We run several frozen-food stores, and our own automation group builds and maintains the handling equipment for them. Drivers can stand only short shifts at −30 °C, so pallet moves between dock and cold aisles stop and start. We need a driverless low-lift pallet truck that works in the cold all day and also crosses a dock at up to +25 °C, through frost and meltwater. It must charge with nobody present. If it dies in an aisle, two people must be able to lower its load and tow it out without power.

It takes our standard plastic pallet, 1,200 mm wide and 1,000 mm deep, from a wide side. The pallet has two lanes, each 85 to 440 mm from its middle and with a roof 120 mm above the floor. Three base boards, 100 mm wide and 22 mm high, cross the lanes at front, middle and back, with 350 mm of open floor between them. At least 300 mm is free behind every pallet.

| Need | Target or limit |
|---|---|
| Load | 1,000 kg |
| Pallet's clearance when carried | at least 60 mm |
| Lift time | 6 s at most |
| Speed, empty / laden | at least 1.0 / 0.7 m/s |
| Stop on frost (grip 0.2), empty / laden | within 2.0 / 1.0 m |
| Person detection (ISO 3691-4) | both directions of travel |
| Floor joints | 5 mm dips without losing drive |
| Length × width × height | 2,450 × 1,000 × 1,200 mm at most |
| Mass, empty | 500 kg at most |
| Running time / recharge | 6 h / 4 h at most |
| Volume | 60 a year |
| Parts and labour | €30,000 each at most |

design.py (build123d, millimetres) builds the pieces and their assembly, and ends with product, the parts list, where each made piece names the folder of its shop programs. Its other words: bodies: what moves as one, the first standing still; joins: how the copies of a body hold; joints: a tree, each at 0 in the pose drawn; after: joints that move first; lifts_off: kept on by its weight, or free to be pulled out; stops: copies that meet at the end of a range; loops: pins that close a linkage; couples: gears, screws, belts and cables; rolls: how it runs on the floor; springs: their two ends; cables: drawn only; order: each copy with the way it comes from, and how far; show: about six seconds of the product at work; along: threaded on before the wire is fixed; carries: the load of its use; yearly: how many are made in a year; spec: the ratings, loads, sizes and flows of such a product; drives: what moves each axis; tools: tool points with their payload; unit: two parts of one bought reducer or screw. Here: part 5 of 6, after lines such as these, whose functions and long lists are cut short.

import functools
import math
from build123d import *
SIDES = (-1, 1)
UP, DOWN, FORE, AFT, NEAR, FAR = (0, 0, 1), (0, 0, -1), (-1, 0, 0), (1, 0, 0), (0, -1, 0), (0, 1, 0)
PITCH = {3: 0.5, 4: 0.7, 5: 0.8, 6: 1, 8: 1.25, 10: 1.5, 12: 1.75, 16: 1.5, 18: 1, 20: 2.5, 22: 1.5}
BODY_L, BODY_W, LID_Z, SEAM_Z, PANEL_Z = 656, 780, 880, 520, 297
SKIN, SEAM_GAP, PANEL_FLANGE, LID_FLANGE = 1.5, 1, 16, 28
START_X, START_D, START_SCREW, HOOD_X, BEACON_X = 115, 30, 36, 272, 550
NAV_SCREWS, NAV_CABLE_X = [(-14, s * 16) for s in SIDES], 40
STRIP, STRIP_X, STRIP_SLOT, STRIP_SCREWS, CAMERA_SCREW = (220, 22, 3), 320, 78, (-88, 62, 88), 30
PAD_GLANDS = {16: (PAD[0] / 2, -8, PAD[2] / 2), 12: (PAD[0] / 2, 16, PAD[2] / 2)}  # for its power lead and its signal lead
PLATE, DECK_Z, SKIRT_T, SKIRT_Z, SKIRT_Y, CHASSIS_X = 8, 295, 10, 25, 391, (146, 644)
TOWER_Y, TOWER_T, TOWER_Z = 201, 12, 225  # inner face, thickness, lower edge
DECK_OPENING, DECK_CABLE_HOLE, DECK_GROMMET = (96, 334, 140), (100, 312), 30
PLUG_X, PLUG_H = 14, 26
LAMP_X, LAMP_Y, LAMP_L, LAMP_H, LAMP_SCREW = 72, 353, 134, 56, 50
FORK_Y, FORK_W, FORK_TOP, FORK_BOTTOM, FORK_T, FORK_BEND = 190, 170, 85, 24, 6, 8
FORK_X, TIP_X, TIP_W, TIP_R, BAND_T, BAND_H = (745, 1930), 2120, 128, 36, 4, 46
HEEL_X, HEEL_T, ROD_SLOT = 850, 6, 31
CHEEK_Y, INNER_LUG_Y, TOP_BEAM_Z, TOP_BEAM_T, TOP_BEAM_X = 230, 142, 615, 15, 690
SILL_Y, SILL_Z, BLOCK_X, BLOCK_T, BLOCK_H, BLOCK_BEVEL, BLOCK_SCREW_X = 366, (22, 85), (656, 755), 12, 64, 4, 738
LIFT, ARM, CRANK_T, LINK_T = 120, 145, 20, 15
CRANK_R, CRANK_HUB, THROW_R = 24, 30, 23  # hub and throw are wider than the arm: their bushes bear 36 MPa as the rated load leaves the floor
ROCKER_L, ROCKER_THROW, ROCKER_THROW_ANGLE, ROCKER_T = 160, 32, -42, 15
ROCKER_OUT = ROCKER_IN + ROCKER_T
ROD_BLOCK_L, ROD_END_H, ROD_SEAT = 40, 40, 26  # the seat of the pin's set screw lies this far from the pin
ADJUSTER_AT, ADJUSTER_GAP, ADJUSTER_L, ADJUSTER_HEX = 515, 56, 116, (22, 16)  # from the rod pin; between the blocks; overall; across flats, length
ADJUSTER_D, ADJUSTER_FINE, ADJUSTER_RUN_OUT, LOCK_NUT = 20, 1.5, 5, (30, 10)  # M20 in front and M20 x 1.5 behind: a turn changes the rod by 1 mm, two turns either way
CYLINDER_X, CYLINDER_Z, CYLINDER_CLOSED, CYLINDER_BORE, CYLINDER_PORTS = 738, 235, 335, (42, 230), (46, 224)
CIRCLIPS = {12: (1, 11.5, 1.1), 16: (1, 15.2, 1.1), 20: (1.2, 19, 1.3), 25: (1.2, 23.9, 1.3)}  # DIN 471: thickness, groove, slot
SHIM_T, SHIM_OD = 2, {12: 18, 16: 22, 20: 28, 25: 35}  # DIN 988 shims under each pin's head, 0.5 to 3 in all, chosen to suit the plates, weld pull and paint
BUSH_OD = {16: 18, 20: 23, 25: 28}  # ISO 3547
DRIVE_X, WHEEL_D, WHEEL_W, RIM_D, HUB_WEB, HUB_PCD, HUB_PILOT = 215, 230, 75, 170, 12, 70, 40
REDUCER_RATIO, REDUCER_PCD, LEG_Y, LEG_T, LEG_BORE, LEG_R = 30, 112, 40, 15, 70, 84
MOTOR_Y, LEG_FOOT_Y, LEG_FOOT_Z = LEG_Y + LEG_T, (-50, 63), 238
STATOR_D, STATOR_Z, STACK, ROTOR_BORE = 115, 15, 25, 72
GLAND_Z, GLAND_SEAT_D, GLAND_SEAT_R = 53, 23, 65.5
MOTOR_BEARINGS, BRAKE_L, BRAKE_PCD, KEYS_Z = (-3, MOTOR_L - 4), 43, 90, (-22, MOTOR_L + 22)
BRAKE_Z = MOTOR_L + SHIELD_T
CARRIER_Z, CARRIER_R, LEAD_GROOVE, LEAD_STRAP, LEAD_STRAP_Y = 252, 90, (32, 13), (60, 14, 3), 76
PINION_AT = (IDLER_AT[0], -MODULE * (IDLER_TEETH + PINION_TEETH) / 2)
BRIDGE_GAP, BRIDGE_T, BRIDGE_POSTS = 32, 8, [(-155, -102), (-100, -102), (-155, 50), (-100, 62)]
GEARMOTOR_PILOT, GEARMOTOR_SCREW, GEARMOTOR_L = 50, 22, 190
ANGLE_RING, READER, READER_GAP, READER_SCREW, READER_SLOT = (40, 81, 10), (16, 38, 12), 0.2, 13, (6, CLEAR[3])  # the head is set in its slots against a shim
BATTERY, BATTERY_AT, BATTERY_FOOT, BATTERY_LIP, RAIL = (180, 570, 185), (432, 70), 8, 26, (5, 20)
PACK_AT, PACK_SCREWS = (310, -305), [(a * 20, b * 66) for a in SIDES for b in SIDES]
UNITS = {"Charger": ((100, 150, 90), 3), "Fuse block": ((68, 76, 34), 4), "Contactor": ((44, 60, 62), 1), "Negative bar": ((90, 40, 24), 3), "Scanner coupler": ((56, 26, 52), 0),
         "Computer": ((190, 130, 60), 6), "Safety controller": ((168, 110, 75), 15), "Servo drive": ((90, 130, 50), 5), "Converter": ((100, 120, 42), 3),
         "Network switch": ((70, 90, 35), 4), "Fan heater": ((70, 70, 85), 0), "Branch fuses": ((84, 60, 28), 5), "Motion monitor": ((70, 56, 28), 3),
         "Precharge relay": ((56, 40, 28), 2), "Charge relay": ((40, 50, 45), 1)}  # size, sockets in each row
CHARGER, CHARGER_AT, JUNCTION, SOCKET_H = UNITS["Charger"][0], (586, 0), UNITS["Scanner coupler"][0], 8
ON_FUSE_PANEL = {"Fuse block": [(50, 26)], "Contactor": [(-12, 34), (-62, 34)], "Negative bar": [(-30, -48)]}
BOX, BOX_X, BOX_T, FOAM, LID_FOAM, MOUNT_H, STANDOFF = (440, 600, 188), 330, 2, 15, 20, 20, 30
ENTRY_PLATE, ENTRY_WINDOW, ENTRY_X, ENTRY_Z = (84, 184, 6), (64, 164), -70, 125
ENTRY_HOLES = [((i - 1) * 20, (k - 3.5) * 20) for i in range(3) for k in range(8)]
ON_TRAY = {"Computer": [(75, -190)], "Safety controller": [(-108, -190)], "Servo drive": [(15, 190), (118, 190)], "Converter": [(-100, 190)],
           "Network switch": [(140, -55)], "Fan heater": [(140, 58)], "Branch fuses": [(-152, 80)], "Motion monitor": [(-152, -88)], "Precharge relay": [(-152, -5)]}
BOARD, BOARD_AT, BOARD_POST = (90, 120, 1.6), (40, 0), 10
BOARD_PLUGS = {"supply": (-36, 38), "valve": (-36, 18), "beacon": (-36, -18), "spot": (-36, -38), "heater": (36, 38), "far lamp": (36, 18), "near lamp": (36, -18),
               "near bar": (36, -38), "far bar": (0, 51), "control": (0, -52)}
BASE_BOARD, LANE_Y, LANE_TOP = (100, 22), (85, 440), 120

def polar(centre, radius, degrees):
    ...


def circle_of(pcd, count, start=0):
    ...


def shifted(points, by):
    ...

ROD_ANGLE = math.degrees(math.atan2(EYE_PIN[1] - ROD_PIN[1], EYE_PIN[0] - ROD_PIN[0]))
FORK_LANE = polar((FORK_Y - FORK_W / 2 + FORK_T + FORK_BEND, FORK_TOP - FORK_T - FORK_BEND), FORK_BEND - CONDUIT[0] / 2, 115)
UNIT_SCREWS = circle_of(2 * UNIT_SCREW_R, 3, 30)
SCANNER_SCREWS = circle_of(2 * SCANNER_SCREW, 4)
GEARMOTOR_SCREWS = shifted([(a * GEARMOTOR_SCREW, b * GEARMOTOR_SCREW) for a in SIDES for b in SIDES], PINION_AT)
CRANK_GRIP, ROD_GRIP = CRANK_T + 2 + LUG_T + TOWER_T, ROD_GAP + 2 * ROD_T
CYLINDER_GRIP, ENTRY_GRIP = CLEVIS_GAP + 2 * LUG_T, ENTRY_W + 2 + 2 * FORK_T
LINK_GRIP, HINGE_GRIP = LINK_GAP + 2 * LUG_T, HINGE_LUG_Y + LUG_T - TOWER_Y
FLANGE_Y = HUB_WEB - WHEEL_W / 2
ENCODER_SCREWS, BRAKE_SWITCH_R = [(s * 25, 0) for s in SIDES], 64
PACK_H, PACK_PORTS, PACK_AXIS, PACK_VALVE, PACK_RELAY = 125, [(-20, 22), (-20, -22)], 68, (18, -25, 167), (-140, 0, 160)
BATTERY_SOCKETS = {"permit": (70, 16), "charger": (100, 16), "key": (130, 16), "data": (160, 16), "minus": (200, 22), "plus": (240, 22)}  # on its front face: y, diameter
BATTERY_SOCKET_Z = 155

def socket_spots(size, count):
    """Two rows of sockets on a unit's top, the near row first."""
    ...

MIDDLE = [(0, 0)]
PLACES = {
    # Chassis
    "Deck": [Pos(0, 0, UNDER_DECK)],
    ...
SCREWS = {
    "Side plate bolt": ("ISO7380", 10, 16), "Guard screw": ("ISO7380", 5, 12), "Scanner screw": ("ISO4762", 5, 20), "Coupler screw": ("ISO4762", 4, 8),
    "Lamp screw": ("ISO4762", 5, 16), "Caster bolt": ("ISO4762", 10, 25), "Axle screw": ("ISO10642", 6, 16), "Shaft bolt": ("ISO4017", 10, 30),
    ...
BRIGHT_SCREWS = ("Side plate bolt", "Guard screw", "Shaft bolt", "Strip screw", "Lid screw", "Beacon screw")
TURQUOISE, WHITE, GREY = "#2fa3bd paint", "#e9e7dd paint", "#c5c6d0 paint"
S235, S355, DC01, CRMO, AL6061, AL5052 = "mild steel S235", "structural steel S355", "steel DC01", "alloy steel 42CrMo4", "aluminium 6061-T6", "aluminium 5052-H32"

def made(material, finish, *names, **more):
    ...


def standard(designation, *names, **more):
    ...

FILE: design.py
def unit(designation, material, finish, grams, threads=(), **more):
    return {"bought": designation, "material": material, "finish": finish, "grams": grams, **({"threads": list(threads)} if threads else {}), **more}


def thread(d, start, end, male=False, pitch=None):
    return {"male": male, "d": d, "pitch": pitch or PITCH[d], "from": list(start), "to": list(end)}


def tapped(d, points, z0, z1, pitch=None):
    return [thread(d, (x, y, z0), (x, y, z1), pitch=pitch) for x, y in points]


def stud(d, z0, z1, pitch=None):
    return [thread(d, (0, 0, z0), (0, 0, z1), True, pitch)]


def every(*names):
    """The names of all copies of the pieces; a name with a number is that copy."""
    return [copy for name in names for copy in ([f"{name}-{k + 1}" for k in range(len(PLACES[name]))] if name in PLACES else [name])]


def of(side, *names):
    """The copies on the near (0) or far (1) side."""
    return [copy for name in names for copy in every(name)[side * len(PLACES[name]) // 2:(side + 1) * len(PLACES[name]) // 2]]


def at_towers(*names):
    """Of the copies at both ends of the upper links, those on the chassis."""
    return every(*names)[::2]


def at_cheeks(*names):
    return every(*names)[1::2]


def joined(kind, pieces, onto):
    """Shares the copies of the more numerous piece out among those of the other, in their order."""
    a, b = every(pieces), every(onto)
    count = max(len(a), len(b))
    return [[a[k * len(a) // count], b[k * len(b) // count], kind] for k in range(count)]


def step(names, way=None, travel=None):
    names = every(names) if isinstance(names, str) else every(*names)
    return [{"put": names, "from": list(way), "travel": travel} if way else {"put": names}]


def axial(travel, *names):
    """The copies come along their own z, from the side that it points to; with a negative travel, from the other."""
    ways = {}
    for copy in every(*names):
        name, _, number = copy.rpartition("-")
        way = Plane(PLACES[name][int(number) - 1]).z_dir * math.copysign(1, travel)
        ways.setdefault(tuple(round(v, 4) + 0 for v in way), []).append(copy)
    return [one for way, group in ways.items() for one in step(group, way, abs(travel))]


def from_sides(travel, *names):
    return step(of(0, *names), NEAR, travel) + step(of(1, *names), FAR, travel)


def sidestep(name, *then, y, z=0):
    """The copies leave their places upward by z and outward by y, then by the other moves."""
    return [{"put": of(side, name), "path": [list(move) for move in ((0, 0, z), (0, s * y, 0), *then) if any(move)]} for side, s in enumerate(SIDES)]


def group(name, steps):
    return [{"group": name, "steps": steps}]


def fit(name, way, travel):
    return [{"put": ["@" + name], "from": list(way), "travel": travel}]


def hinge(name, base, body, point, axis=FAR, **more):
    return {"name": name, "type": "hinge", "on": base, "moves": body, "at": list(point), "axis": list(axis), **more}


def across(point, y):
    return [point[0], y, point[1]]


G14 = 1.337
CASTER_FORK = "heavy swivel castor fork, plate 110 x 110, for a 150 wheel, 190 high, offset 45, 400 kg"
CASTER_WHEEL = "polyurethane wheel 150 x 40, cold grade, seats for 6204 bearings, 400 kg"
LOAD_ROLLER = "polyurethane load roller 80 x 70, cold grade, seats for 6204 bearings, 800 kg"
CYLINDER = "hydraulic cylinder 40/25 x 120, eyes for 20 mm pins, ports in line with the pins, seals for -40 C, 180 bar"
REDUCER = "planetary wheel reducer 30:1, 300 N m, with output bearing and oil seal, cold-grade oil"
MOTOR = "frameless servo motor 115 x 25, 48 V 1 kW, 3.2 N m at 3000 rpm, 9.6 N m peak"
BRAKE = "spring-applied brake 8 N m, 24 V 25 W, bore 14, sealed, with a hand-release lever that locks open and a release-monitoring switch"
ENCODER = "hollow-shaft safety encoder, sine-cosine, bore 10, 24 V"
RING_BEARING = "sealed crossed roller bearing 80 x 165 x 22 with plain bolt holes, static 50.9 kN"
GEARMOTOR = "servo motor 48 V 400 W with 40:1 planetary gearbox, 45 N m, keyed shaft 16"
ANGLE_ENCODER = "absolute magnetic safety encoder, two channels, 18 bit, bonded flat ring 81 x 40 x 10 with reading head, gap 0.1 to 0.35, 24 V"
POWER_PACK = "hydraulic power pack 48 V 0.8 kW, 2.3 L/min, 1 L tank, with start contactor, check, relief (130 bar) and flow valves, and lowering valve with hand knob"
STOP_BUTTON = "emergency stop button 22 mm, 40 mm head, twist release, 2 NC"
KEY_SELECTOR = "panel key switch 22 mm, 2 positions, maintained, 1 NO, key free in both"
BEACON_LAMP = "LED beacon 100 mm, green, 24 V 5 W, IP65, with twist-on lens"
CORNER_LAMP = "LED marker lamp 24 V 2 W, IP67, with brass inserts"
DEPTH_CAMERA = "stereo depth camera, PoE (IEEE 802.3af) 4 W, heated glass"
CHARGING_PAD = "inductive charging receiver, 48 V 1 kW, gap 15 to 40 mm, with coil thermistor"
COUPLER = "M12 junction box with two plugs, IP67"
STUB_ANTENNA = "stub antenna 2.4 and 5 GHz, panel mount M10 x 0.75, IP67"


def bush(d, length, *names):
    return {name: unit(f"wrapped composite bush {d} x {BUSH_OD[d]} x {length}", "steel strip with bronze and PTFE lining", "tin-plated steel",
                       round(0.006 * (BUSH_OD[d] ** 2 - d**2) * length)) for name in names}


def circlip(d, *pins):
    """The circlips of these pins, and their shims."""
    clip = unit(f"shaft circlip DIN 471 {d} x {CIRCLIPS[d][0]}", "spring steel", "blackened steel", round(d / 15, 1), flexible=True)
    shim = unit(f"shim rings DIN 988 {d} x {SHIM_OD[d]}, to suit", "steel", "steel", round(0.006 * (SHIM_OD[d] ** 2 - d**2) * SHIM_T, 1))
    return {f"{pin} {kind}": piece for pin in pins for kind, piece in (("circlip", clip), ("shim", shim))}


PIECES = {
    **made(S235, TURQUOISE, "Deck", "Near skirt", "Far skirt", "Tower", "Bulkhead", "Nose", "Cross beam", "Crank lug", "Cylinder lug", "Caster lug",
           "Drive seat", "Battery rail", "Scanner shelf", "Near side plate", "Far side plate"),
    **made(S355, GREY, "Fork", "Root plate", "Heel plate", "Cheek", "Inner lug", "Top beam", "Sill", "Rocker lug", "Entry lug", "Tip plate", "Tip band"),
    **made(S235, GREY, "Fork conduit"),
    **{f"{owner} {kind}": {"folder": f"link_{kind}", "material": S355, "finish": finish} for owner, finish in (("Tower", TURQUOISE), ("Cheek", GREY)) for kind in ("tie", "ear")},
    **made(DC01, GREY, "Lift cover", "Cover step"),
    **made(S355, "dark grey paint", "Bell crank", "Cross tube", "Rod bar", "Tail bar", "Rod eye", "Rocker plate", "Rocker web", "Upper link", "Head plate", "Head lug",
           "Caster shelf", "Caster hinge"),
    **made(S355, "dark grey paint", "Rod block", threads=tapped(ADJUSTER_D, MIDDLE, 0, -ROD_BLOCK_L)),
    **made(S355, "dark grey paint", "Tail block", threads=tapped(ADJUSTER_D, MIDDLE, 0, -ROD_BLOCK_L, ADJUSTER_FINE)),
    **made(CRMO, "zinc steel", "Rod screw", threads=stud(ADJUSTER_D, -ADJUSTER_HEX[1] / 2 - ADJUSTER_RUN_OUT, -ADJUSTER_L / 2)
           + stud(ADJUSTER_D, ADJUSTER_HEX[1] / 2 + ADJUSTER_RUN_OUT, ADJUSTER_L / 2, ADJUSTER_FINE)),
    **made(S355, "zinc steel", "Steering bridge"),
    **made(DC01, "zinc steel", "Caster shim"),
    **made(S235, "zinc steel", "Mount plate", "Wheel leg", "Leg foot", "Pivot block", "Battery clamp", "Crank spacer", "Bridge spacer", "Stop washer", "Lid rib", "Disc strap", "Lead strap"),
    **made("steel C45", "zinc steel", "Wheel hub", "Carrier disc", "Caster axle", "Caster post"),
    **made("steel C45", "blackened steel", "Rotor hub"),
    **made(CRMO, "nickel", "Crank pin", "Rod pin", "Eye pin", "Roller axle", "Cylinder pin", "Entry axle", "Rocker pin", "Link pin", "Hinge pin", "Crank shaft"),
    **made(CRMO, "blackened steel", "Steering gear", "Idler gear", "Steering pinion", "Motor shaft"),
    **made("spring steel", "zinc steel", "Caster spring"),
    **made("stainless steel 304", "polished stainless steel", "Sill guard"),
    **made(AL6061, "aluminium", "Side disc", "Scanner foot", "Motor housing", "End shield", "Pad plate", "Mounting plate"),
    **made(AL5052, "aluminium", "Electronics box", "Box lid"),
    **made(S235, "light grey paint", "Body post", "Lid rail", "Post foot", "Body shelf"),
    **made(DC01, WHITE, "Lid", "Upper side panel", "Upper far panel", "Lower near panel", "Lower far panel", "Upper front panel", "Lower front panel",
           "Hatch", "Upper rear panel", "Lower rear panel"),
    **made(DC01, "#3a3d30 paint", "Camera strip"),
    **made("PA12", "white plastic", "Hood"),
    **made("PA12", "dark grey plastic", "Pinion guard", "Gear guard"),
    **made("acetal (POM)", "black plastic", "Leg guard"),
    **made("PA6", "white plastic", "Entry roller"),
    **made("phenolic laminate", "brown plastic", "Fuse panel"),
    **made("rubber EPDM", "black rubber", "Clamp pad"),
    **made("foam", "dark grey foam", "Floor liner", "Side liner", "Front liner", "Rear liner", "Lid liner"),
    **made("FR4", "green", "Output board"),
    # Cap screws are of class 12.9. Screws in wheels, drive module, linkage and chassis are set with medium threadlocker.
    **{name: {"bought": f"{kind} M{d}x{length}", **({"finish": "zinc steel"} if name in BRIGHT_SCREWS else {})} for name, (kind, d, length) in SCREWS.items()},
    **standard("BEARING 6204", "Caster bearing inner", "Caster bearing outer", "Roller bearing inner", "Roller bearing outer"),
    **standard("BEARING 6003", "Motor bearing inner", "Motor bearing outer"),
    **standard("CLINCH M4", "Box clinch nut", "Exchanger clinch nut", "Lid clinch nut", "Hatch clinch nut"),
    **standard("ISO4035 M20", "Rod lock nut"),
    **standard("ISO4035 M20x1.5", "Tail lock nut"),
    **standard("ISO4032 M6", "Guard nut", "Mount nut"),
    **standard("STUD M6x20", "Guard stud"),
    **standard("ISO4032 M12", "Tow eye nut"),
    **standard("ISO2338 10x26", "Stop peg"),
    **standard("ISO2338 10x20", "Stop pin"),
    **standard("ISO2338 10x30", "Mount dowel"),
    **standard("ISO2338 10x60", "Bridge dowel"),
    **standard("ISO2338 8x35", "Leg dowel"),
    **standard("ISO7089 M12", "Idler washer"),
    **standard("ISO7089 M6", "Fuse panel washer"),
    **standard("ISO7089 M3", "Reader washer"),
    **standard("GLAND M16", "Motor gland", "Pad gland", finish="black plastic"),
    **standard("GLAND M12", "Signal gland", finish="black plastic"),
    **bush(25, CRANK_T, "Crank bush"), **bush(25, CRANK_HUB, "Hub bush", "Throw bush"), **bush(20, ROCKER_T, "Rocker bush"),
    **bush(16, 20, "Eye bush", "Hinge bush"), **bush(16, LINK_T, "Link bush", "Idler bush"),
    **circlip(12, "Entry"), **circlip(16, "Eye", "Link", "Hinge"), **circlip(20, "Roller", "Cylinder"), **circlip(25, "Crank", "Rod"),
    **{name: unit("support ring DIN 988 20 x 28 x 2", "spring steel", "steel", 5) for name in ("Caster spacer", "Roller spacer")},
    "Idler shoulder screw": unit("shoulder screw 16 x 16, M12, ISO 7379, 12.9", "alloy steel", "blackened steel", 75, stud(12, 0, -18)),
    "Hatch screw": unit("knurled thumb screw M4 x 8, with collar, head 16 x 9.5", "stainless steel", "stainless steel", 7, stud(4, 0, -8)),
    "Tow eye": unit("eye bolt DIN 580 M12", "steel", "zinc steel", 160, stud(12, 0, -20.5)),
    **{name: unit("hose adaptor G 1/4 with swivel nut, 400 bar", "steel", "zinc steel", 50, stud(13.2, 0, -11, G14)) for name in ("Cylinder fitting", "Pack fitting")},
    "Roll pin": unit("slotted spring pin ISO 8752 5 x 30", "spring steel", "blackened steel", 3),
    "Motor key": unit("parallel key DIN 6885 A 5 x 5 x 16", "steel", "steel", 3),
    "Caster plate": unit(CASTER_FORK, "steel", "zinc steel", 880),
    "Caster fork": unit(CASTER_FORK, "steel", "zinc steel", 950),
    "Caster wheel": unit(CASTER_WHEEL, "aluminium", "dark grey paint", 600),
    "Caster tread": unit(CASTER_WHEEL, "polyurethane", "#3a1c1c rubber", 265),
    "Roller core": unit(LOAD_ROLLER, "steel", "steel", 840),
    "Roller tread": unit(LOAD_ROLLER, "polyurethane", "#8a2a20 rubber", 165),
    "Drive tyre": unit("press-on polyurethane tyre 230 x 70, bore 170 H7, siped, cold grade, 850 kg", "polyurethane on a steel band", "#8a2a20 rubber", 2750),
    "Cylinder barrel": unit(CYLINDER, "steel", "black paint", 2309, [thread(13.2, (0, -35, z), (0, -23, z), pitch=G14) for z in CYLINDER_PORTS]),
    "Cylinder rod": unit(CYLINDER, "steel, hard chromed", "chrome", 1469),
    "Reducer case": unit(REDUCER, "ductile iron", "dark grey paint", 4200, tapped(8, circle_of(REDUCER_PCD, 6, 30), LEG_Y, LEG_Y - 15)),
    "Reducer output": unit(REDUCER, "steel", "steel", 1750, tapped(10, circle_of(HUB_PCD, 5, 90), FLANGE_Y, FLANGE_Y + 16)),
    "Reducer input": unit(REDUCER, "steel", "steel", 75),
    "Motor stator": unit(MOTOR, "laminated silicon steel", "steel", 550),
    "Motor windings": unit(MOTOR, "copper, potted", "copper", 370),
    "Motor rotor": unit(MOTOR, "steel ring with neodymium magnets", "nickel", 367),
    "Brake body": unit(BRAKE, "steel", "black paint", 1530, tapped(3, ENCODER_SCREWS, BRAKE_L, BRAKE_L - 8)),
    "Brake disc": unit(BRAKE, "steel with friction lining", "steel", 150),
    "Encoder body": unit(ENCODER, "aluminium", "blue paint", 60),
    "Encoder hub": unit(ENCODER, "steel", "steel", 12),
    "Ring bearing outer": unit(RING_BEARING, "bearing steel", "ground steel", 1479),
    "Ring bearing inner": unit(RING_BEARING, "bearing steel", "ground steel", 1121),
    "Steering motor": unit(GEARMOTOR, "aluminium and steel", "black paint", 2400, tapped(5, shifted(GEARMOTOR_SCREWS, (-PINION_AT[0], -PINION_AT[1])), 0, 12)),
    "Steering shaft": unit(GEARMOTOR, "steel", "steel", 110),
    "Angle ring": unit(ANGLE_ENCODER, "steel with a magnet rim", "steel", 280),
    "Angle reader": unit(ANGLE_ENCODER, "zinc", "blue paint", 25, tapped(3, [(0, s * READER_SCREW) for s in SIDES], 0, -8)),
    "Limit switch": unit("inductive proximity switch M12 x 1 with lock nut, range 4 mm, 24 V, -40 C", "brass", "nickel", 30, stud(12, 0, -BRIDGE_T - 2, 1)),
    "Lift switch": unit("inductive proximity switch M12 x 1 with lock nut, range 4 mm, 24 V, -40 C", "brass", "nickel", 30, stud(12, 0, 0.5 - TOWER_T, 1)),
    "Tip sensor": unit("photoelectric sensor M18 x 1 with lock nut, 24 V, heated lens", "brass", "black plastic", 55, stud(18, 0, 1 - BAND_T)),
    "Pallet switch": unit("ultrasonic proximity switch M18 x 1 with lock nut, 20 to 150 mm, 24 V", "brass", "black plastic", 55, stud(18, 0, 1 - HEEL_T)),
    "Power pack": unit(POWER_PACK, "aluminium manifold, steel motor, HDPE tank", "dark grey paint", 10300, tapped(13.2, PACK_PORTS, PACK_H, PACK_H - 13, G14)),
    "Battery": unit("LiFePO4 battery pack 48 V 60 Ah, insulated steel case with handle and plugs, with heater, thermistor, protection board, "
                    "remote on-off input, charge-permit output and CAN",
                    "steel", "#30343a paint", 34000),
    "Charger": unit("sealed charge rectifier 48 V 1 kW for the inductive receiver, fanless, IP67 with its plugs in, current set over CAN, off without it", "aluminium", "aluminium", 1900),
    "Charge relay": unit("sealed DC power relay 48 V 40 A, normally open, coil 48 V", "PBT", "black plastic", 120),
    "Fuse block": unit("four-way bolt-in fuse block 58 V: charge 30 A, control 15 A, drive 100 A, pump 40 A", "PBT", "red plastic", 270),
    "Contactor": unit("sealed DC contactor 48 V 100 A, coil 24 V", "PBT", "black plastic", 240),
    "Negative bar": unit("covered bus bar 150 A", "brass", "black plastic", 130),
    "Computer": unit("fanless industrial computer 24 V 45 W, with CAN and inertial sensor", "aluminium", "dark grey paint", 1900),
    "Safety controller": unit("safety controller 24 V 6 W, PL d, with force-guided relay outputs", "PC", "yellow plastic", 540),
    "Motion monitor": unit("safe speed, direction and position monitor 24 V 3 W, two encoder inputs with loop-through, PL d", "PC", "yellow plastic", 130),
    "Branch fuses": unit("fuse terminal block, eight separate ways: steering 25 A at 48 V; at 24 V, board 10 A, computer 5 A, five of 3 A", "PA6", "grey plastic", 150),
    "Precharge relay": unit("precharge relay 48 V with 22 ohm 25 W resistor and diode, coil 24 V", "aluminium", "aluminium", 90),
    "Servo drive": unit("servo drive 48 V, 30 A, 90 A peak, with 24 V logic supply, safe torque off and brake output", "aluminium", "blue paint", 650),
    "Converter": unit("DC converter 48 V to 24 V 20 A", "aluminium", "aluminium", 700),
    "Network switch": unit("PoE Ethernet switch with wireless radio and antenna socket, 24 V 8 W, and 30 W more for four IEEE 802.3af ports", "aluminium", "grey paint", 340),
    "Antenna": unit(STUB_ANTENNA, "ABS", "black plastic", 20, stud(10, -SKIN, -12, 0.75)),
    "Antenna nut": unit(STUB_ANTENNA, "brass", "nickel", 2, tapped(10, MIDDLE, 0, 3, 0.75)),
    "Fan heater": unit("fan heater 24 V 100 W with thermostat and thermal fuse", "PA6", "black plastic", 260),
    "Heat exchanger": unit("air-to-air heat exchanger 6 W/K with flange gasket, two fans 24 V 12 W and thermostat, IP55", "aluminium", "light grey paint", 1900),
    "Entry plate": unit("cable entry plate, 24 membranes, IP65", "PA6 and TPE", "grey plastic", 85),
    "Rubber mount": unit("rubber buffer mount 25 x 20 M6, two studs 14 mm", "rubber with steel plates", "black rubber", 28, stud(6, 0, -14) + stud(6, MOUNT_H, MOUNT_H + 14)),
    "Standoff": unit("hexagon standoff M6 x 30, tapped through", "steel", "zinc steel", 14, tapped(6, MIDDLE, 0, STANDOFF)),
    "Board post": unit("hexagon standoff M3 x 10, male and female", "brass", "nickel", 2, stud(3, 0, -6) + tapped(3, MIDDLE, BOARD_POST, BOARD_POST - 7)),
    "Scanner": unit("safety laser scanner 270 degrees, protective field to 3 m, 24 V 10 W, heated window", "aluminium and PC", "#1c1c1a plastic", 800, tapped(5, SCANNER_SCREWS, 0, 10)),
    "Scanner coupler": unit(COUPLER, "PBT", "black plastic", 120),
    "Coupler cover": unit(COUPLER, "stainless steel", "polished stainless steel", 9),
    "Safety edge": unit("self-adhesive pressure-sensitive safety edge 14 wide x 12 high, mitred to size, trips in 3 mm, overtravel 6 mm, two wires with end resistor, 24 V, -40 C",
                        "TPE", "#c5c6d0 rubber", 220),
    "Lamp housing": unit(CORNER_LAMP, "PC", "black plastic", 140, tapped(5, [(s * LAMP_SCREW, 0) for s in SIDES], 0, -10)),
    "Lamp lens": unit(CORNER_LAMP, "PC", "#d8d6da plastic", 25),
    "Navigation camera": unit("navigation camera on an angled foot, PoE (IEEE 802.3af) 4 W, heated glass", "aluminium", "black paint", 110, tapped(4, NAV_SCREWS, 0, 9)),
    "Beacon base": unit(BEACON_LAMP, "ABS", "#2a2a28 plastic", 230),
    "Beacon lens": unit(BEACON_LAMP, "PC", "#35e060 plastic", 160),
    "Beacon cap": unit(BEACON_LAMP, "ABS", "black plastic", 35),
    "Start button": unit("flanged flush push button 29 mm, 24 V, IP67, with brass inserts", "PA6", "black plastic", 40, tapped(3, [(s * START_SCREW, 0) for s in SIDES], 0, -6)),
    "Stop button": unit(STOP_BUTTON, "PA6", "yellow plastic", 14, stud(22, -0.5, -13)),
    "Stop button head": unit(STOP_BUTTON, "PA6", "red plastic", 14),
    "Stop button contacts": unit(STOP_BUTTON, "PA6", "grey plastic", 28),
    "Stop button nut": unit(STOP_BUTTON, "PA6", "grey plastic", 4, tapped(22, MIDDLE, -8, -2)),
    "Key switch": unit(KEY_SELECTOR, "zinc", "chrome", 65, stud(22, -0.5, -13)),
    "Key switch nut": unit(KEY_SELECTOR, "PA6", "grey plastic", 4, tapped(22, MIDDLE, -8, -2)),
    "Light bar": unit("self-adhesive LED status bar 24 V 2 W, smoked", "PC", "#3a3d30 plastic", 24),
    "Service socket": unit("flanged service socket, 12 poles, 24 V, IP67, with brass inserts", "PA6", "black plastic", 70, tapped(3, UNIT_SCREWS, 0, -5)),
    "Blue spot lamp": unit("LED floor spot, blue, 24 V 6 W, beam set 30 degrees down", "aluminium", "#2050e0 plastic", 180, tapped(3, UNIT_SCREWS, 0, -5)),
    "Pallet camera": unit("time-of-flight pallet camera, PoE (IEEE 802.3af) 5 W, heated glass", "aluminium", "black paint", 220, tapped(3, UNIT_SCREWS, 0, -5)),
    "Warning sounder": unit("flanged warning sounder 24 V 3 W, 85 dB, IP65, with brass inserts", "ABS", "black plastic", 110, tapped(3, UNIT_SCREWS, 0, -5)),
    "Side camera": unit(DEPTH_CAMERA, "aluminium", "white plastic", 120, tapped(3, [(s * CAMERA_SCREW, 0) for s in SIDES], 0, 7)),
    "Camera glass": unit(DEPTH_CAMERA, "glass", "black plastic", 6),
    "Camera grommet": unit("rubber grommet, hole 14, sheet 1.5, cable 6", "rubber", "black rubber", 2),
    "Deck grommet": unit("rubber grommet, hole 30, plate 8, bore 22", "rubber", "black rubber", 7),
    "Skirt plug": unit("rubber blanking plug, hole 24, plate 10", "rubber", "#55585a rubber", 4),
    "Pad housing": unit(CHARGING_PAD, "aluminium", "#6c6c70 paint", 1900, [thread(d, (x, y, z), (x - 10, y, z), pitch=1.5) for d, (x, y, z) in PAD_GLANDS.items()]),
    "Pad face": unit(CHARGING_PAD, "PA6", "#1e1e22 plastic", 250),
    "Pallet": unit("plastic pallet 1200 x 1000", "HDPE", "black plastic", 18000, prop=True),
    "Carton layer": unit("ten cartons of frozen food", "card", "#b8965c paint", 52000, prop=True),
}

HANDS = tuple(enumerate(("near", "far")))
MOVING = {
    "wheel carrier": every("Carrier disc", "Leg dowel", "Leg screw", "Lead strap", "Lead strap screw", "Ring bearing inner", "Steering gear", "Gear screw", "Stop peg",
                           "Angle ring", "Wheel leg", "Leg foot", "Reducer case",
                           "Reducer screw", "Motor housing", "Motor screw", "Motor gland", "Motor stator", "Motor windings", "Motor bearing outer", "End shield",
                           "Shield screw", "Brake body", "Brake screw", "Encoder body", "Encoder screw"),
    "drive wheel": every("Wheel hub", "Drive tyre", "Wheel bolt", "Reducer output"),
    "drive rotor": every("Motor shaft", "Rotor hub", "Motor rotor", "Motor key", "Motor bearing inner", "Reducer input", "Brake disc", "Encoder hub"),
    "idler": every("Idler gear", "Idler bush"),
    "pinion": every("Steering pinion", "Pinion set screw", "Steering shaft"),
    "barrel": every("Cylinder barrel", "Cylinder fitting"),
    "ram": every("Cylinder rod"),
    "forks": every("Heel plate", "Fork", "Root plate", "Fork conduit", "Tip plate", "Tip band", "Cheek", "Inner lug", "Top beam", "Sill",
                   "Rocker lug", "Entry lug", "Pivot block", "Shaft bolt",
                   "Block screw", "Sill guard", "Guard stud", "Guard nut", "Lift cover", "Cover step", "Cover screw", "Tip sensor", "Pallet switch", "Entry axle",
                   "Entry shim", "Entry circlip", "Crank shaft", "Crank spacer", "Rocker pin", "Roll pin", "Head plate", "Head lug", "Head bolt", "Cylinder pin-2", "Cylinder shim-2",
                   "Cylinder circlip-2", "Safety edge", "Pallet camera", "Pallet camera screw", "Cheek tie", "Cheek ear", *at_cheeks("Link pin", "Link shim", "Link circlip")),
    "load": every("Pallet", "Carton layer"),
    "cranks": every("Bell crank", "Cross tube", "Crank bush", "Hub bush", "Throw bush"),
    **{f"{hand} {body}": of(side, *names) for side, hand in HANDS for body, names in {
        "caster shelf": ("Caster shelf", "Caster hinge", "Hinge bush", "Caster shim", "Caster plate", "Caster bolt"),
        "caster": ("Caster fork", "Caster axle", "Caster bearing inner", "Caster spacer", "Disc strap", "Axle screw", "Side disc", "Disc screw"),
        "caster wheel": ("Caster wheel", "Caster tread", "Caster bearing outer"),
        "link": ("Upper link", "Link bush"),
        "rod": ("Rod bar", "Rod block", "Rod lock nut", "Rod screw", "Tail lock nut", "Tail block", "Tail bar", "Rod eye", "Eye bush",
                "Rod pin", "Rod shim", "Rod circlip", "Rod set screw"),
        "rocker": ("Rocker plate", "Rocker web", "Rocker bush", "Eye pin", "Eye shim", "Eye circlip",
                   "Roller axle", "Roller shim", "Roller circlip", "Roller bearing inner", "Roller spacer"),
        "roller": ("Roller core", "Roller tread", "Roller bearing outer"),
        "entry roller": ("Entry roller",)}.items()},
}

WELDS = [("Tower", "Deck"), ("Cross beam", "Tower"), ("Crank lug", "Cross beam"), ("Cylinder lug", "Cross beam"), ("Bulkhead", "Tower"), ("Bulkhead", "Deck"),
         ("Drive seat", "Tower"), ("Drive seat", "Deck"), ("Caster lug", "Deck"), ("Caster lug-1", "Bulkhead-1"), ("Caster lug-2", "Bulkhead-3"), ("Battery rail", "Deck"),
         ("Tower tie", "Tower"), ("Tower ear", "Tower tie"), ("Cheek tie", "Cheek"), ("Cheek ear", "Cheek tie"), ("Near skirt", "Deck"), ("Far skirt", "Deck"),
         ("Near skirt", "Bulkhead-1"), ("Near skirt", "Bulkhead-2"), ("Far skirt", "Bulkhead-3"), ("Far skirt", "Bulkhead-4"), ("Nose", "Deck"), ("Scanner shelf", "Nose"),
         ("Fork", "Heel plate"), ("Fork conduit", "Fork"), ("Tip plate", "Fork"), ("Tip band", "Tip plate"), ("Cheek", "Heel plate"), ("Cheek", "Fork"), ("Inner lug", "Heel plate"),
         ("Inner lug", "Fork"), ("Top beam", "Cheek"), ("Top beam", "Inner lug"), ("Top beam", "Heel plate"), ("Sill", "Heel plate"), ("Rocker lug", "Fork"), ("Entry lug", "Fork"),
         ("Root plate", "Fork"), *zip(every("Root plate"), ("Cheek-1", "Inner lug-1", "Inner lug-2", "Cheek-2")),
         ("Cover step", "Lift cover"), ("Bell crank", "Cross tube"), ("Rod block", "Rod bar"), ("Tail block", "Tail bar"), ("Rod eye", "Tail bar"),
         ("Rocker plate", "Rocker web"), ("Caster hinge", "Caster shelf"), ("Wheel leg", "Leg foot"), ("Head lug", "Head plate"),
         ("Body post", "Post foot"), ("Body post", "Body shelf"), *zip(every("Body post"), 2 * every("Lid rail"))]  # MIG fillets, outside only at the battery rails; slot welds at the rocker lugs; TIG on the cover
PRESSED = [("Crank bush", "Bell crank"), ("Hub bush", "Bell crank"), ("Throw bush", "Bell crank"), ("Eye bush", "Rod eye"), ("Rocker bush", "Rocker plate"), ("Link bush", "Upper link"),
           ("Idler bush", "Idler gear"), ("Hinge bush", "Caster hinge"), ("Caster bearing outer", "Caster wheel"), ("Roller bearing outer", "Roller core"),
           ("Motor bearing inner", "Motor shaft"), ("Motor key", "Motor shaft"), ("Stop peg", "Steering gear"),
           ("Stop pin", "Steering bridge"), ("Leg dowel", "Carrier disc"), ("Mount dowel", "Deck"), ("Mount dowel", "Drive seat"), ("Bridge dowel", "Mount plate"),
           ("Drive tyre", "Wheel hub"), ("Roll pin", "Rocker pin"), ("Guard stud", "Sill guard"), ("Hatch clinch nut", "Lower front panel"),
           ("Box clinch nut", "Electronics box"), ("Exchanger clinch nut", "Box lid"), ("Lid clinch nut", "Lid")]
GLUED = [("Motor stator", "Motor housing"), ("Motor rotor", "Rotor hub"), ("Rotor hub", "Motor shaft"), ("Encoder hub", "Motor shaft"),
         ("Angle ring", "Steering gear"), ("Light bar-1", "Upper side panel"), ("Light bar-2", "Upper far panel"), ("Clamp pad", "Battery clamp"), ("Safety edge", "Lift cover"),
         *[(liner, "Electronics box") for liner in ("Floor liner", "Side liner", "Front liner", "Rear liner")], ("Lid liner", "Box lid"), ("Lid rib", "Lid")]

SNAPPED = [("Entry circlip", "Entry axle"), ("Crank circlip", "Crank pin"), ("Rod circlip", "Rod pin"), ("Eye circlip", "Eye pin"), ("Roller circlip", "Roller axle"),
           ("Cylinder circlip", "Cylinder pin"), ("Link circlip", "Link pin"), ("Hinge circlip", "Hinge pin"),
           ("Camera grommet-1", "Lower near panel"), ("Camera grommet-2", "Lid"), ("Deck grommet", "Deck"), ("Skirt plug-1", "Near skirt"), ("Skirt plug-2", "Far skirt")]
RESTING = [("Carton layer-1", "Pallet"), ("Carton layer-2", "Carton layer-1"), ("Carton layer-3", "Carton layer-2")]


def bearing(name, number, way, travel):
    return step([f"{name} inner-{number}", f"{name} outer-{number}"], way, travel)


def wheel_steps(side, core, tread, bearings):
    return step(of(side, core, tread)) + bearing(bearings, 2 * side + 1, NEAR, 30) + bearing(bearings, 2 * side + 2, FAR, 30)


def caster_steps(side, hand):
    def own(*names):
        return of(side, *names)

    return [
        *group(f"{hand} caster wheel", wheel_steps(side, "Caster wheel", "Caster tread", "Caster bearing") + axial(10, *own("Caster spacer"))),
        *group(f"{hand} caster", [*step(own("Caster shelf")), *step(own("Caster hinge"), FORE, 20), *axial(25, *own("Hinge bush")),
                                  *[one for shim in own("Caster shim") for one in step(shim, DOWN, 20)], *step(own("Caster plate", "Caster fork"), DOWN, 20),
                                  *axial(160, *own("Caster bolt")), *fit(f"{hand} caster wheel", DOWN, 120), *step(own("Caster axle"), FAR, 70), *axial(10, *own("Disc strap")),
                                  *axial(20, *own("Axle screw")), *axial(10, *own("Side disc")), *axial(15, *own("Disc screw"))]),
        *fit(f"{hand} caster", DOWN, 220),
    ]


def pinned(pin, clip, length):
    return axial(length + 10, *[name.replace("circlip", "shim") for name in clip]) + axial(length + 10, *pin) + axial(-8, *clip)


def entry_steps(side):
    """The axle rises into the fork with its shims on, and is pushed home from there."""
    name = f"entry axle {side + 1}"
    return [*group(name, step(of(side, "Entry axle")) + axial(-ENTRY_GRIP - 10, *of(side, "Entry shim"))),
            {"put": ["@" + name], "path": [[0, SIDES[side] * (ENTRY_GRIP + 5), 0], [0, 0, -50]]}]


def stop_steps(*numbers):
    def own(*names):
        return [f"{name}-{number}" for name in names for number in numbers]

    return axial(25, *own("Stop button", "Stop button head")) + axial(-25, *own("Stop button nut")) + axial(-20, *own("Stop button contacts"))


def rod_steps(side):
    plates, bars, (x, z) = of(side, "Rocker plate"), of(side, "Rod bar"), polar((0, 0), 1, ROD_ANGLE)
    return [
        *group(f"roller {side + 1}", wheel_steps(side, "Roller core", "Roller tread", "Roller bearing") + axial(10, *of(side, "Roller spacer"))),
        *group(f"rocker {side + 1}", step(of(side, "Rocker web")) + step(plates[0], NEAR, 30) + step(plates[1], FAR, 30) + axial(25, *of(side, "Rocker bush"))
               + fit(f"roller {side + 1}", AFT, 100) + pinned(of(side, "Roller axle"), of(side, "Roller circlip"), 2 * ROCKER_OUT)),
        *group(f"rod front {side + 1}", step(of(side, "Rod block")) + step(bars[0], NEAR, 20) + step(bars[1], FAR, 20)),
        *group(f"rod tail {side + 1}", step(of(side, "Rod eye")) + step(of(side, "Tail bar"), FORE, 20) + step(of(side, "Tail block"), UP, 50) + axial(30, *of(side, "Eye bush"))),
        *group(f"rod {side + 1}", step(of(side, "Rod screw")) + axial(-50, *of(side, "Rod lock nut", "Tail lock nut"))
               + fit(f"rod front {side + 1}", (-x, 0, -z), 40) + fit(f"rod tail {side + 1}", (x, 0, z), 40)
               + fit(f"rocker {side + 1}", AFT, 100) + pinned(of(side, "Eye pin"), of(side, "Eye circlip"), 2 * ROCKER_OUT)),
    ]


ORDER = [
    # Chassis weldment. Its core is welded and its pivots are reamed while both sides lie open; the skirts, nose and scanner shelves follow.
    *step("Deck"), *step("Tower", DOWN, 220), *step("Cross beam", DOWN, 240), *step("Crank lug", DOWN, 150), *step("Cylinder lug", AFT, 40), *step("Drive seat", DOWN, 120),
    *step("Bulkhead", DOWN, 280), *step("Caster lug", DOWN, 280), *step("Battery rail", UP, 200), *step("Tower tie", UP, 100), *step("Tower ear", UP, 100),
    *step("Near skirt", NEAR, 30), *step("Far skirt", FAR, 30), *step("Nose", FORE, 160), *from_sides(160, "Scanner shelf"), *axial(30, "Tow eye"), *axial(25, "Tow eye nut"),
    # Casters
    *step("Caster post", DOWN, 280), *axial(30, "Post screw"), *step("Caster spring", DOWN, 280), *[one for side, hand in HANDS for one in caster_steps(side, hand)],
    *pinned(["Hinge pin"], ["Hinge circlip"], HINGE_GRIP), *axial(190, "Stop washer"), *axial(190, "Washer screw"),
    # Drive module
    *group("rotor", [*step("Motor shaft"), *axial(120, "Rotor hub"), *axial(120, "Motor rotor"), *bearing("Motor bearing", 1, NEAR, 50), *bearing("Motor bearing", 2, FAR, 80)]),
    *group("motor", [*step("Motor housing"), *axial(60, "Motor stator", "Motor windings"), *fit("rotor", FAR, 110), *axial(80, "End shield"), *axial(30, "Shield screw"),
                     *step("Motor key", DOWN, 80), *axial(70, "Brake body", "Brake disc"), *axial(65, "Brake screw"), *axial(25, "Encoder body", "Encoder hub"),
                     *axial(20, "Encoder screw"), *axial(30, "Motor gland")]),
    *group("wheel", [*step("Wheel hub"), *axial(-90, "Drive tyre")]),
    *group("leg weldment", [*step("Leg foot"), *step("Wheel leg", DOWN, 20)]),
    *group("leg", [*step("Carrier disc"), *axial(-40, "Leg dowel"), *fit("leg weldment", DOWN, 30), *axial(45, "Leg screw"), *axial(10, "Lead strap"), *axial(20, "Lead strap screw"),
                   *axial(-110, "Reducer case", "Reducer output", "Reducer input"), *axial(35, "Reducer screw"), *fit("motor", FAR, 60),
                   *axial(145, "Motor screw"), *fit("wheel", NEAR, 140), *axial(35, "Wheel bolt")]),
    *group("bridge", [*step("Steering bridge"), *axial(30, "Stop pin"), *axial(60, "Steering motor", "Steering shaft"), *axial(50, "Gearmotor screw"),
                      *axial(-40, "Steering pinion"), *axial(15, "Pinion set screw"), *axial(-30, "Angle reader"), *axial(10, "Reader washer"), *axial(25, "Reader screw"),
                      *axial(-30, "Limit switch")]),
    *group("idler", [*step("Idler gear"), *axial(25, "Idler bush")]),
    *group("drive", [*step("Mount plate"), *axial(30, "Bridge dowel"), *axial(-20, "Ring bearing outer", "Ring bearing inner"), *axial(40, "Ring screw"), *fit("leg", DOWN, 30),
                     *axial(60, "Steering gear"), *axial(75, "Gear screw"), *axial(30, "Stop peg"), *axial(20, "Angle ring"), *axial(40, "Idler washer"), *fit("idler", UP, 40),
                     *axial(50, "Idler shoulder screw"), *axial(50, "Pinion guard", "Gear guard"), *axial(50, "Gear guard screw"),
                     *axial(40, "Bridge spacer"), *fit("bridge", UP, 50), *axial(65, "Bridge screw")]),
    *axial(30, "Mount dowel"), {"put": ["@drive"], "path": [[0, 0, 45], [0, -60, 0], [0, 0, 360]]}, *axial(50, "Mount screw"),
    # Supply
    *axial(20, "Deck grommet"), *axial(-60, "Lift switch"), *group("clamp", [*step("Battery clamp"), *step("Clamp pad", DOWN, 15)]), *fit("clamp", UP, 30), *axial(30, "Clamp screw"),
    *axial(200, "Power pack"), *axial(140, "Pack screw"), *axial(50, "Pack fitting"), *axial(190, "Charger"), *axial(100, "Charger screw"),
    *axial(190, "Charge relay"), *axial(100, "Relay screw"),
    *axial(190, "Fuse panel"), *axial(30, "Fuse panel washer"), *axial(30, "Fuse panel screw"), *axial(100, *ON_FUSE_PANEL), *axial(80, "Fuse unit screw"),
    *step(of(0, "Lamp housing", "Lamp lens"), NEAR, 60), *step(of(1, "Lamp housing", "Lamp lens"), FAR, 60), *axial(30, "Lamp screw"),
    *from_sides(120, "Scanner foot"), *from_sides(120, "Scanner"), *axial(30, "Scanner screw"),
    *from_sides(80, "Scanner coupler", "Coupler cover"), *sidestep("Coupler screw", y=90, z=70),
    # Body frame, electronics box and lid
    *group("frame", [*step("Body shelf"), *step("Body post", UP, 260), *step("Post foot", DOWN, 20), *from_sides(20, "Lid rail"),
                     *axial(25, "Rubber mount"), *axial(70, "Mount nut")]),
    *fit("frame", UP, 260), *axial(600, "Foot screw"),
    *group("box", [*step("Electronics box"), *axial(10, "Box clinch nut"), *axial(20, "Entry plate"), *axial(20, "Entry screw"), *step("Floor liner", UP, 210),
                   *[{"put": [liner], "path": [[10 * way, 0, 0], [0, 0, 200]]} for liner, way in (("Front liner-1", 1), ("Rear liner-1", -1))],
                   *[{"put": [liner], "path": [[0, 10 * way, 0], [0, 0, 200]]} for liner, way in (("Side liner-1", 1), ("Side liner-2", -1))]]),
    *fit("box", UP, 330), *axial(210, "Standoff"), *axial(180, "Mounting plate"), *axial(190, "Standoff screw"), *axial(180, *ON_TRAY), *axial(180, "Unit screw"),
    *axial(180, "Board post"), *axial(170, "Output board"), *axial(170, "Board screw"),
    *group("box lid", [*step("Box lid"), *axial(10, "Exchanger clinch nut"), *step("Lid liner", DOWN, 40), *axial(20, "Heat exchanger"), *axial(90, "Exchanger screw")]),
    *fit("box lid", UP, 150), *axial(20, "Box lid screw"),
    *group("lid", [*step("Lid"), *axial(10, "Lid clinch nut"), *step("Lid rib", DOWN, 40), *axial(15, "Camera grommet-2"), *axial(20, "Navigation camera"),
                   *axial(20, "Antenna"), *axial(30, "Antenna nut"), *axial(20, "Beacon base"), *axial(70, "Beacon screw"), *axial(20, "Beacon lens", "Beacon cap"), *axial(40, "Lid unit screw"),
                   *axial(60, "Hood"), *axial(80, "Hood screw"), *axial(-35, "Start button"), *axial(15, "Button screw")]),
    *fit("lid", UP, 50), *axial(15, "Lid screw"),
    # End panels
    *group("upper front", [*step("Upper front panel"), *stop_steps(1, 2)]),
    *group("lower front", [*step("Lower front panel"), *axial(10, "Hatch clinch nut"), *axial(-25, "Blue spot lamp"), *axial(15, "Panel unit screw-4", "Panel unit screw-5", "Panel unit screw-6"),
                           *axial(55, "Key switch"), *axial(-55, "Key switch nut"), *axial(10, "Hatch"), *axial(15, "Hatch screw")]),
    *group("upper rear", [*step("Upper rear panel"), *axial(-25, "Warning sounder"), *axial(15, "Panel unit screw-7", "Panel unit screw-8", "Panel unit screw-9")]),
    *fit("upper front", FORE, 70), *fit("lower front", FORE, 70), *fit("upper rear", AFT, 70), *step("Lower rear panel", AFT, 40), *axial(15, "End panel screw"),
    # Fork frame and linkage
    *rod_steps(0), *rod_steps(1),
    *group("linkage", [*step("Cross tube"), *from_sides(30, "Bell crank"), *axial(40, "Crank bush", "Hub bush", "Throw bush"), *fit("rod 1", AFT, 60), *fit("rod 2", AFT, 60),
                       *pinned(["Rod pin"], ["Rod circlip"], ROD_GRIP), *axial(20, "Rod set screw")]),
    *group("fork frame", [*step("Heel plate"), *step("Fork", DOWN, 80), *step("Rocker lug", DOWN, 60), *step("Fork conduit", DOWN, 60),
                          *step("Tip plate", AFT, 20), *step("Tip band", DOWN, 30),
                          *step("Entry lug", DOWN, 60), *step("Root plate", FORE, 20), *step("Inner lug", FORE, 120), *step("Cheek", FORE, 120),
                          *step("Cheek tie", FORE, 80), *step("Cheek ear", FORE, 80), *step("Top beam", UP, 60), *from_sides(20, "Sill"),
                          *axial(-25, "Pallet camera"), *axial(15, "Pallet camera screw"), *axial(-30, "Pallet switch"),
                          {"put": every("Tip sensor"), "path": [[-10, 0, 0], [0, 0, -60]]}, *step("Entry roller", DOWN, 60),
                          *entry_steps(0), *entry_steps(1), *axial(-8, "Entry circlip"),
                          *fit("linkage", DOWN, 130), *step("Crank spacer", DOWN, 60), *axial(SILL_Y - INNER_LUG_Y + 10, "Crank shaft"),
                          *axial(FORK_W + 10, "Rocker pin"), *axial(-50, "Roll pin"),
                          *[one for side, hand in HANDS for one in group(f"{hand} guard", step(of(side, "Sill guard")) + axial(-25, *of(side, "Guard stud")))],
                          *fit("near guard", NEAR, 30), *fit("far guard", FAR, 30), *axial(20, "Guard nut"), *axial(20, "Pivot block"), *axial(40, "Shaft bolt", "Block screw")]),
    *step(["Cylinder barrel", "Cylinder rod"], AFT, 80), *pinned(["Cylinder pin-1"], ["Cylinder circlip-1"], CYLINDER_GRIP), *axial(30, "Cylinder fitting"),
    *group("head", [*step("Head plate"), *step("Head lug", DOWN, 20)]), *fit("head", UP, 60), *pinned(["Cylinder pin-2"], ["Cylinder circlip-2"], CYLINDER_GRIP),
    *[one for side, hand in HANDS for one in group(f"{hand} link", step(of(side, "Upper link")) + axial(25, *of(side, "Link bush"))) + fit(f"{hand} link", AFT, 150)],
    *pinned(at_towers("Link pin"), at_towers("Link circlip"), LINK_GRIP), *fit("fork frame", AFT, 280), *pinned(["Crank pin"], ["Crank circlip"], CRANK_GRIP),
    *pinned(at_cheeks("Link pin"), at_cheeks("Link circlip"), LINK_GRIP), *axial(25, "Pin set screw"), *axial(40, "Head bolt"),
    # The battery goes in last, as it is changed: from the far side, behind one panel
    *step("Battery", FAR, 640), *axial(25, "Battery bolt"),
    # Covers and outside fittings
    *group("cover", [*step("Lift cover"), *step("Cover step", DOWN, 500), *step("Safety edge", FORE, 30)]), *fit("cover", UP, 600), *axial(15, "Cover screw"),
    *group("lower near", [*step("Lower near panel"), *axial(-20, "Service socket"), *axial(15, "Panel unit screw-1", "Panel unit screw-2", "Panel unit screw-3"),
                          *axial(15, "Camera grommet-1")]),
    *fit("lower near", NEAR, 50), *step("Lower far panel", FAR, 20), *step("Upper side panel", NEAR, 20),
    *group("upper far", [*step("Upper far panel"), *stop_steps(3)]), *fit("upper far", FAR, 60), *axial(15, "Side panel screw"), *axial(10, "Light bar"),
    *group("camera", [*step(["Side camera", "Camera glass"]), *axial(-10, "Camera strip"), *axial(15, "Camera screw")]), *fit("camera", NEAR, 20), *axial(20, "Strip screw"),
    *axial(20, "Pad plate"), *axial(20, "Pad housing", "Pad face"), *axial(45, "Lower pad screw", "Upper pad screw"), *axial(20, "Pad gland"), *axial(20, "Signal gland"),
    *step("Near side plate", NEAR, 40), *step("Far side plate", FAR, 40), *axial(25, "Side plate bolt"), *from_sides(15, "Leg guard"), *axial(20, "Guard screw"),
    *axial(20, "Skirt plug"),
    # Load
    {"put": every("Pallet"), "path": [[0, 0, -BASE_BOARD[1]], [1300, 0, 0]]}, *[one for layer in every("Carton layer") for one in step(layer, UP, 200)],
]

# ---------------------------------------------------------------- Harness

JACKET, PLUS, DATA, SAFETY = "black rubber", "red rubber", "green rubber", "yellow rubber"
BEND = 3.2  # bend radius, in diameters
UNDER_RING_Z, FORK_LOOP_Z = CARRIER_Z + LEAD_GROOVE[1] / 2, 450


def spot_on(copy, x=0, y=0, z=0):
    name, _, number = copy.rpartition("-")
    return tuple((PLACES[name][int(number) - 1] * Pos(x, y, z)).position)


def socket(copy, number):
    size, count = UNITS[copy.rpartition("-")[0]]
    return spot_on(copy, *socket_spots(size, count)[number - 1], size[2] + SOCKET_H)


def top_of(copy):
    return spot_on(copy, 0, 0, UNITS[copy.rpartition("-")[0]][0][2])


def coupler_plug(number, s):
    return spot_on(f"Scanner coupler-{number}", s * PLUG_X, 0, JUNCTION[2] + PLUG_H)


def plug(name):
    return spot_on("Output board-1", *BOARD_PLUGS[name], BOARD[2])


def floor_entry(number):
    return spot_on("Entry plate-1", *ENTRY_HOLES[number - 1], ENTRY_PLATE[2] / 2)


def front_entry(number):
    return spot_on("Entry plate-2", *ENTRY_HOLES[number - 1], ENTRY_PLATE[2] / 2)


def cable(d, finish, *route, body="chassis", flexes=None):
    """The route lists points, and between two points the straight runs: "z720" goes to that height, "xy" to the next point's x and y.
    It starts on the body; flexes is the number and the radius of the loose bend that leads over to the chassis."""
    corners = []
    for item, following in zip(route, (*route[1:], None)):
        if isinstance(item, str):
            for run in item.split():
                axes = run.rstrip("-0123456789")
                goal = [float(run[1:])] * 3 if run != axes else following
                corners.append(Vector([goal[k] if axis in axes else tuple(corners[-1])[k] for k, axis in enumerate("xyz")]))
        else:
            corners.append(Vector(item))
    ways = [(b - a).normalized() for a, b in zip(corners, corners[1:])]
    through, count = [(body, corners[0], ways[0])], 0
    for corner, before, after in zip(corners[1:], ways, ways[1:]):
        if (turn := before.get_angle(after)) > 0.1:
            count += 1
            loose = flexes and count == flexes[0]
            lead = (flexes[1] if loose else BEND * d) * math.tan(math.radians(turn / 2))
            through.append((body, corner - before * lead, before))
            body = "chassis" if loose else body
            through.append((body, corner + after * lead, after))
    through.append((body, corners[-1], ways[-1]))
    return {"d": d, "finish": finish, "through": [[body, [round(v, 2) for v in point], [round(v, 4) for v in way]] for body, point, way in through]}


def steered(x, y, z):
    """From the traction motor along the carrier's groove, which the leg's foot closes, and up the hollow steering axis, where the leads twist."""
    return (DRIVE_X + x, y, z), (DRIVE_X + x, y, UNDER_RING_Z), (DRIVE_X + x, 0, UNDER_RING_Z), "z410", (DRIVE_X + x, 62, 410)


def along_fork(number):
    """From a tip sensor through the fork's conduit, and round its root."""
    s, (y, z) = SIDES[number - 1], FORK_LANE
    return spot_on(f"Tip sensor-{number}", z=-61), "x2020", (FORK_X[1] - 5, s * y, z), f"x715 y{s * 80}", (800, s * 80, z)


def off_forks(y):
    """Where a lead of the fork harness enters the body."""
    return BODY_L, y, FORK_LOOP_Z


def battery_plug(name):
    return spot_on("Battery-1", -BATTERY[0] / 2 - 12, BATTERY_SOCKETS[name][0], BATTERY_SOCKET_Z)


def up_the_deck(s, x):
    return DECK_CABLE_HOLE[0] + x, s * DECK_CABLE_HOLE[1], DECK_Z


# Supply rails
#   48 V, 100 A: battery, drive fuse, main contactor, servo drive 1 (70 A peak); from its terminals through a 25 A fuse to servo drive 2.
#     Before the contactor closes, the precharge relay fills both drives' links through its resistor.
#   48 V, 40 A: battery, pump fuse, pump contactor, the power pack's own start contactor, its motor (25 A).
#   48 V, 30 A: pad, charger (20 A), charge relay, charge fuse, battery. The battery sets the charger's current over CAN, and holds the relay in
#     only while its key is on, its cells are above 0 C and it is under 95 % full; the last 5 % take the braking energy. With the key off or a plug drawn, the pad feeds nothing.
#   48 V, 15 A: battery, control fuse, converter, precharge relay. The key switch turns the battery's own output on and off; its plugs isolate it.
#   24 V, 20 A: converter, branch fuses (12 A in all): 10 A for the output board, 5 A for the computer, and 3 A each for the safety controller,
#     network switch (23 W with its cameras), heat exchanger and the logic of both servo drives, so the encoders stay alive through a stop.
# Servo drive 1 runs the traction motor, servo drive 2 the steering motor. Drive 1's 24 V brake output reaches the coil only through two force-guided
# contacts in series in the safety controller, so either of them can close the brake. While the brake's release lever is out, its switch bars every start.
# The traction encoder and the angle ring reach their drives through the motion monitor, which gives the safety controller speed, direction and
# steering angle. By these it switches the scanners' fields and holds the speed to 1.2 m/s empty, 0.8 m/s with a pallet, and 0.3 m/s forks first, with the sounder on.
# The safety controller feeds and reads three stop buttons (two channels), the start button, scanners, the cover's safety edge and all switches.
# It holds in both contactors, both drives' torque enables and a relay in the lowering valve's lead. At a stop it cuts the pump and holds the load at once;
# drive 1 ramps down at 0.6 m/s2, which the tyre holds on frost (friction 0.2) under the rated load. At the ramp's end, or as soon as the speed leaves the ramp,
# the safety controller cuts brake coil, torque and main contactor. With 0.25 s to respond, a stop takes 1.5 m empty and 0.73 m laden; the fields reach 1.8 and 1.1 m.
# A wheel that stands may be skidding, so standstill counts only 2.5 s after the trip.
# It pulls in the start contactor only while the computer asks for a lift, so two contacts in series can stop the pump.
# The output board switches the fan heater and, behind a 3 A fuse of its own, the lowering valve, beacon and lamps. The three cameras take power from the network switch's PoE ports.
# The red 48 V leads and their black returns are single cores, the antenna's is coaxial; all others hold feed, return and signals in one jacket.
# Plugs, lugs and the ties that bundle the leads and hold them to the frame are left out
CABLES = [
    # Hoses: pressure to the cylinder's foot, and a dry return from its rod side
    # Both are cold-flexible thermoplastic hose, SAE 100R18 DN6, 207 bar, for a bend radius of 35 or less
    cable(12, JACKET, spot_on("Cylinder fitting-1", z=26), "y-120", (612, -120, 330), "z520 y x", spot_on("Pack fitting-1", z=26), body="barrel", flexes=(1, 42)),
    cable(12, JACKET, spot_on("Cylinder fitting-2", z=26), "y-110 x632", (632, PACK_AT[1] - PACK_PORTS[1][1], 495), "x", spot_on("Pack fitting-2", z=26), body="barrel", flexes=(1, 42)),
    # 48 V
    cable(9, PLUS, battery_plug("plus"), "x260 z380 xy", socket("Fuse block-1", 8)),
    cable(9, JACKET, battery_plug("minus"), "x300 z370 xy", socket("Negative bar-1", 6)),
    cable(9, PLUS, socket("Fuse block-1", 7), "z410 x", socket("Contactor-1", 2)),
    cable(9, PLUS, socket("Contactor-1", 1), "z480 xy", floor_entry(1), "z695 xy", socket("Servo drive-1", 1)),
    cable(9, JACKET, socket("Negative bar-1", 3), "z470 xy", floor_entry(9), "z695 xy", socket("Servo drive-1", 2)),
    cable(9, PLUS, socket("Servo drive-1", 6), "z695 xy", socket("Branch fuses-1", 10)),
    cable(6, PLUS, socket("Branch fuses-1", 9), "z685 y150 x y", socket("Servo drive-2", 6)),
    cable(6, JACKET, socket("Servo drive-1", 7), "z685 x", socket("Servo drive-2", 7)),
    cable(6, PLUS, socket("Fuse block-1", 5), "z370 y300 z410 xy", socket("Contactor-2", 2)),
    cable(6, PLUS, socket("Contactor-2", 1), "z400 y-240 x260 z355 x560 yz", spot_on("Power pack-1", -214, 20, PACK_AXIS)),
    cable(6, JACKET, socket("Negative bar-1", 1), "z370 y-230 x545 yz", spot_on("Power pack-1", -214, -20, PACK_AXIS)),
    cable(4, PLUS, socket("Fuse block-1", 1), "z380 y150 z480 xy", floor_entry(2), "z640 x150 z685 xy", socket("Converter-1", 4)),
    cable(4, JACKET, socket("Negative bar-1", 4), "z360 xy", floor_entry(10), "z670 x y", socket("Converter-1", 5)),
    cable(4, PLUS, socket("Converter-1", 6), "z720 xy", socket("Precharge relay-1", 3)),
    cable(4, PLUS, socket("Precharge relay-1", 4), "z655 x230 z710 xy", socket("Servo drive-2", 8)),
    cable(4, JACKET, spot_on("Key switch-1", z=-47), "x290 yz", battery_plug("key")),
    # Charging
    cable(9, JACKET, spot_on("Pad gland-1", z=-10), "x510", (564, -422, 317), (564, -340, 317), "y-310 z470 xy", socket("Charger-1", 2)),
    cable(4, JACKET, spot_on("Signal gland-1", z=-10), "x480", (510, -413, 288), (554, -421, 318), "y-310 z480 xy", socket("Charger-1", 1)),
    cable(5, PLUS, socket("Charger-1", 5), "z430 xy", socket("Charge relay-1", 1)),
    cable(5, PLUS, socket("Charge relay-1", 2), "z490 xy", socket("Fuse block-1", 4)),
    cable(5, JACKET, socket("Charger-1", 4), "z490 xy", socket("Negative bar-1", 2)),
    cable(4, JACKET, battery_plug("permit"), "x310 z500 xy", top_of("Charge relay-1")),
    cable(5, DATA, battery_plug("charger"), "x310 z508 xy", socket("Charger-1", 6)),
    cable(5, DATA, battery_plug("data"), "x y", floor_entry(17), "z725 xy", socket("Computer-1", 7)),
    # Traction and steering
    cable(9, "orange rubber", *steered(0, MOTOR_Y + GLAND_Z, WHEEL_D / 2 + STATOR_D / 2), "y100 z470 xy", floor_entry(18),
          "z695 xy", socket("Servo drive-1", 3), body="wheel carrier", flexes=(3, 60)),
    cable(5, JACKET, *steered(-8, MOTOR_Y + BRAKE_Z + 14, 165), "y80 z460 xy", floor_entry(19),
          "z710 xy", socket("Safety controller-1", 29), body="wheel carrier", flexes=(3, 60)),
    cable(5, JACKET, socket("Safety controller-1", 30), "z725 x335 y100 z685 xy", socket("Servo drive-1", 4)),
    cable(4, SAFETY, *steered(-13, MOTOR_Y + BRAKE_Z + BRAKE_L - 10, WHEEL_D / 2 + BRAKE_SWITCH_R), "y110 z480 x70 yz", front_entry(11),
          "x145 z745 xy", socket("Safety controller-1", 14), body="wheel carrier", flexes=(3, 60)),
    cable(6, DATA, *steered(11, MOTOR_Y + BRAKE_Z + BRAKE_L + 8, 132), "y90 z450 xy", floor_entry(6),
          "z660 xy", socket("Motion monitor-1", 6), body="wheel carrier", flexes=(3, 60)),
    cable(6, DATA, socket("Motion monitor-1", 3), "z715 xy", socket("Servo drive-1", 5)),
    cable(8, "orange rubber", spot_on("Steering motor-1", 44, 0, GEARMOTOR_L - 45), "x y", floor_entry(20), "z690 xy", socket("Servo drive-2", 1)),
    cable(4, DATA, spot_on("Angle reader-1", 0, READER[1] / 2, -READER[2] / 2), "y50 z470 xy", floor_entry(5), "z655 xy", socket("Motion monitor-1", 5)),
    cable(4, DATA, socket("Motion monitor-1", 2), "z680 y-60 x y", socket("Servo drive-2", 2)),
    cable(4, SAFETY, spot_on("Limit switch-1", z=-51), "z510 xy", floor_entry(7), "z610 x210 z700 xy", socket("Safety controller-1", 21)),
    cable(4, SAFETY, spot_on("Limit switch-2", z=-51), "z460 xy", floor_entry(4), "z700 xy", socket("Safety controller-1", 22)),
    # Lift and forks
    cable(5, JACKET, spot_on("Power pack-1", *PACK_VALVE), "z520 xy", floor_entry(16), "z705 xy", socket("Safety controller-1", 11)),
    cable(4, JACKET, socket("Safety controller-1", 13), "z715 y-20 z660 xy", plug("valve")),
    cable(4, SAFETY, spot_on("Power pack-1", *PACK_RELAY), "z505 xy", floor_entry(8), "z610 y-120 x200 z700 xy", socket("Safety controller-1", 7)),
    cable(4, SAFETY, spot_on("Lift switch-1", z=-51), "y130 z520 xy", floor_entry(12), "z x290 y-20 z715 xy", socket("Safety controller-1", 25)),
    cable(4, SAFETY, spot_on("Lift switch-2", z=-51), "y140 z510 xy", floor_entry(21), "z710 xy", socket("Safety controller-1", 28)),
    cable(4, SAFETY, *along_fork(1), "y z", off_forks(70), "x640 z510 xy", floor_entry(22), "z705 xy", socket("Safety controller-1", 27), body="forks", flexes=(7, 110)),
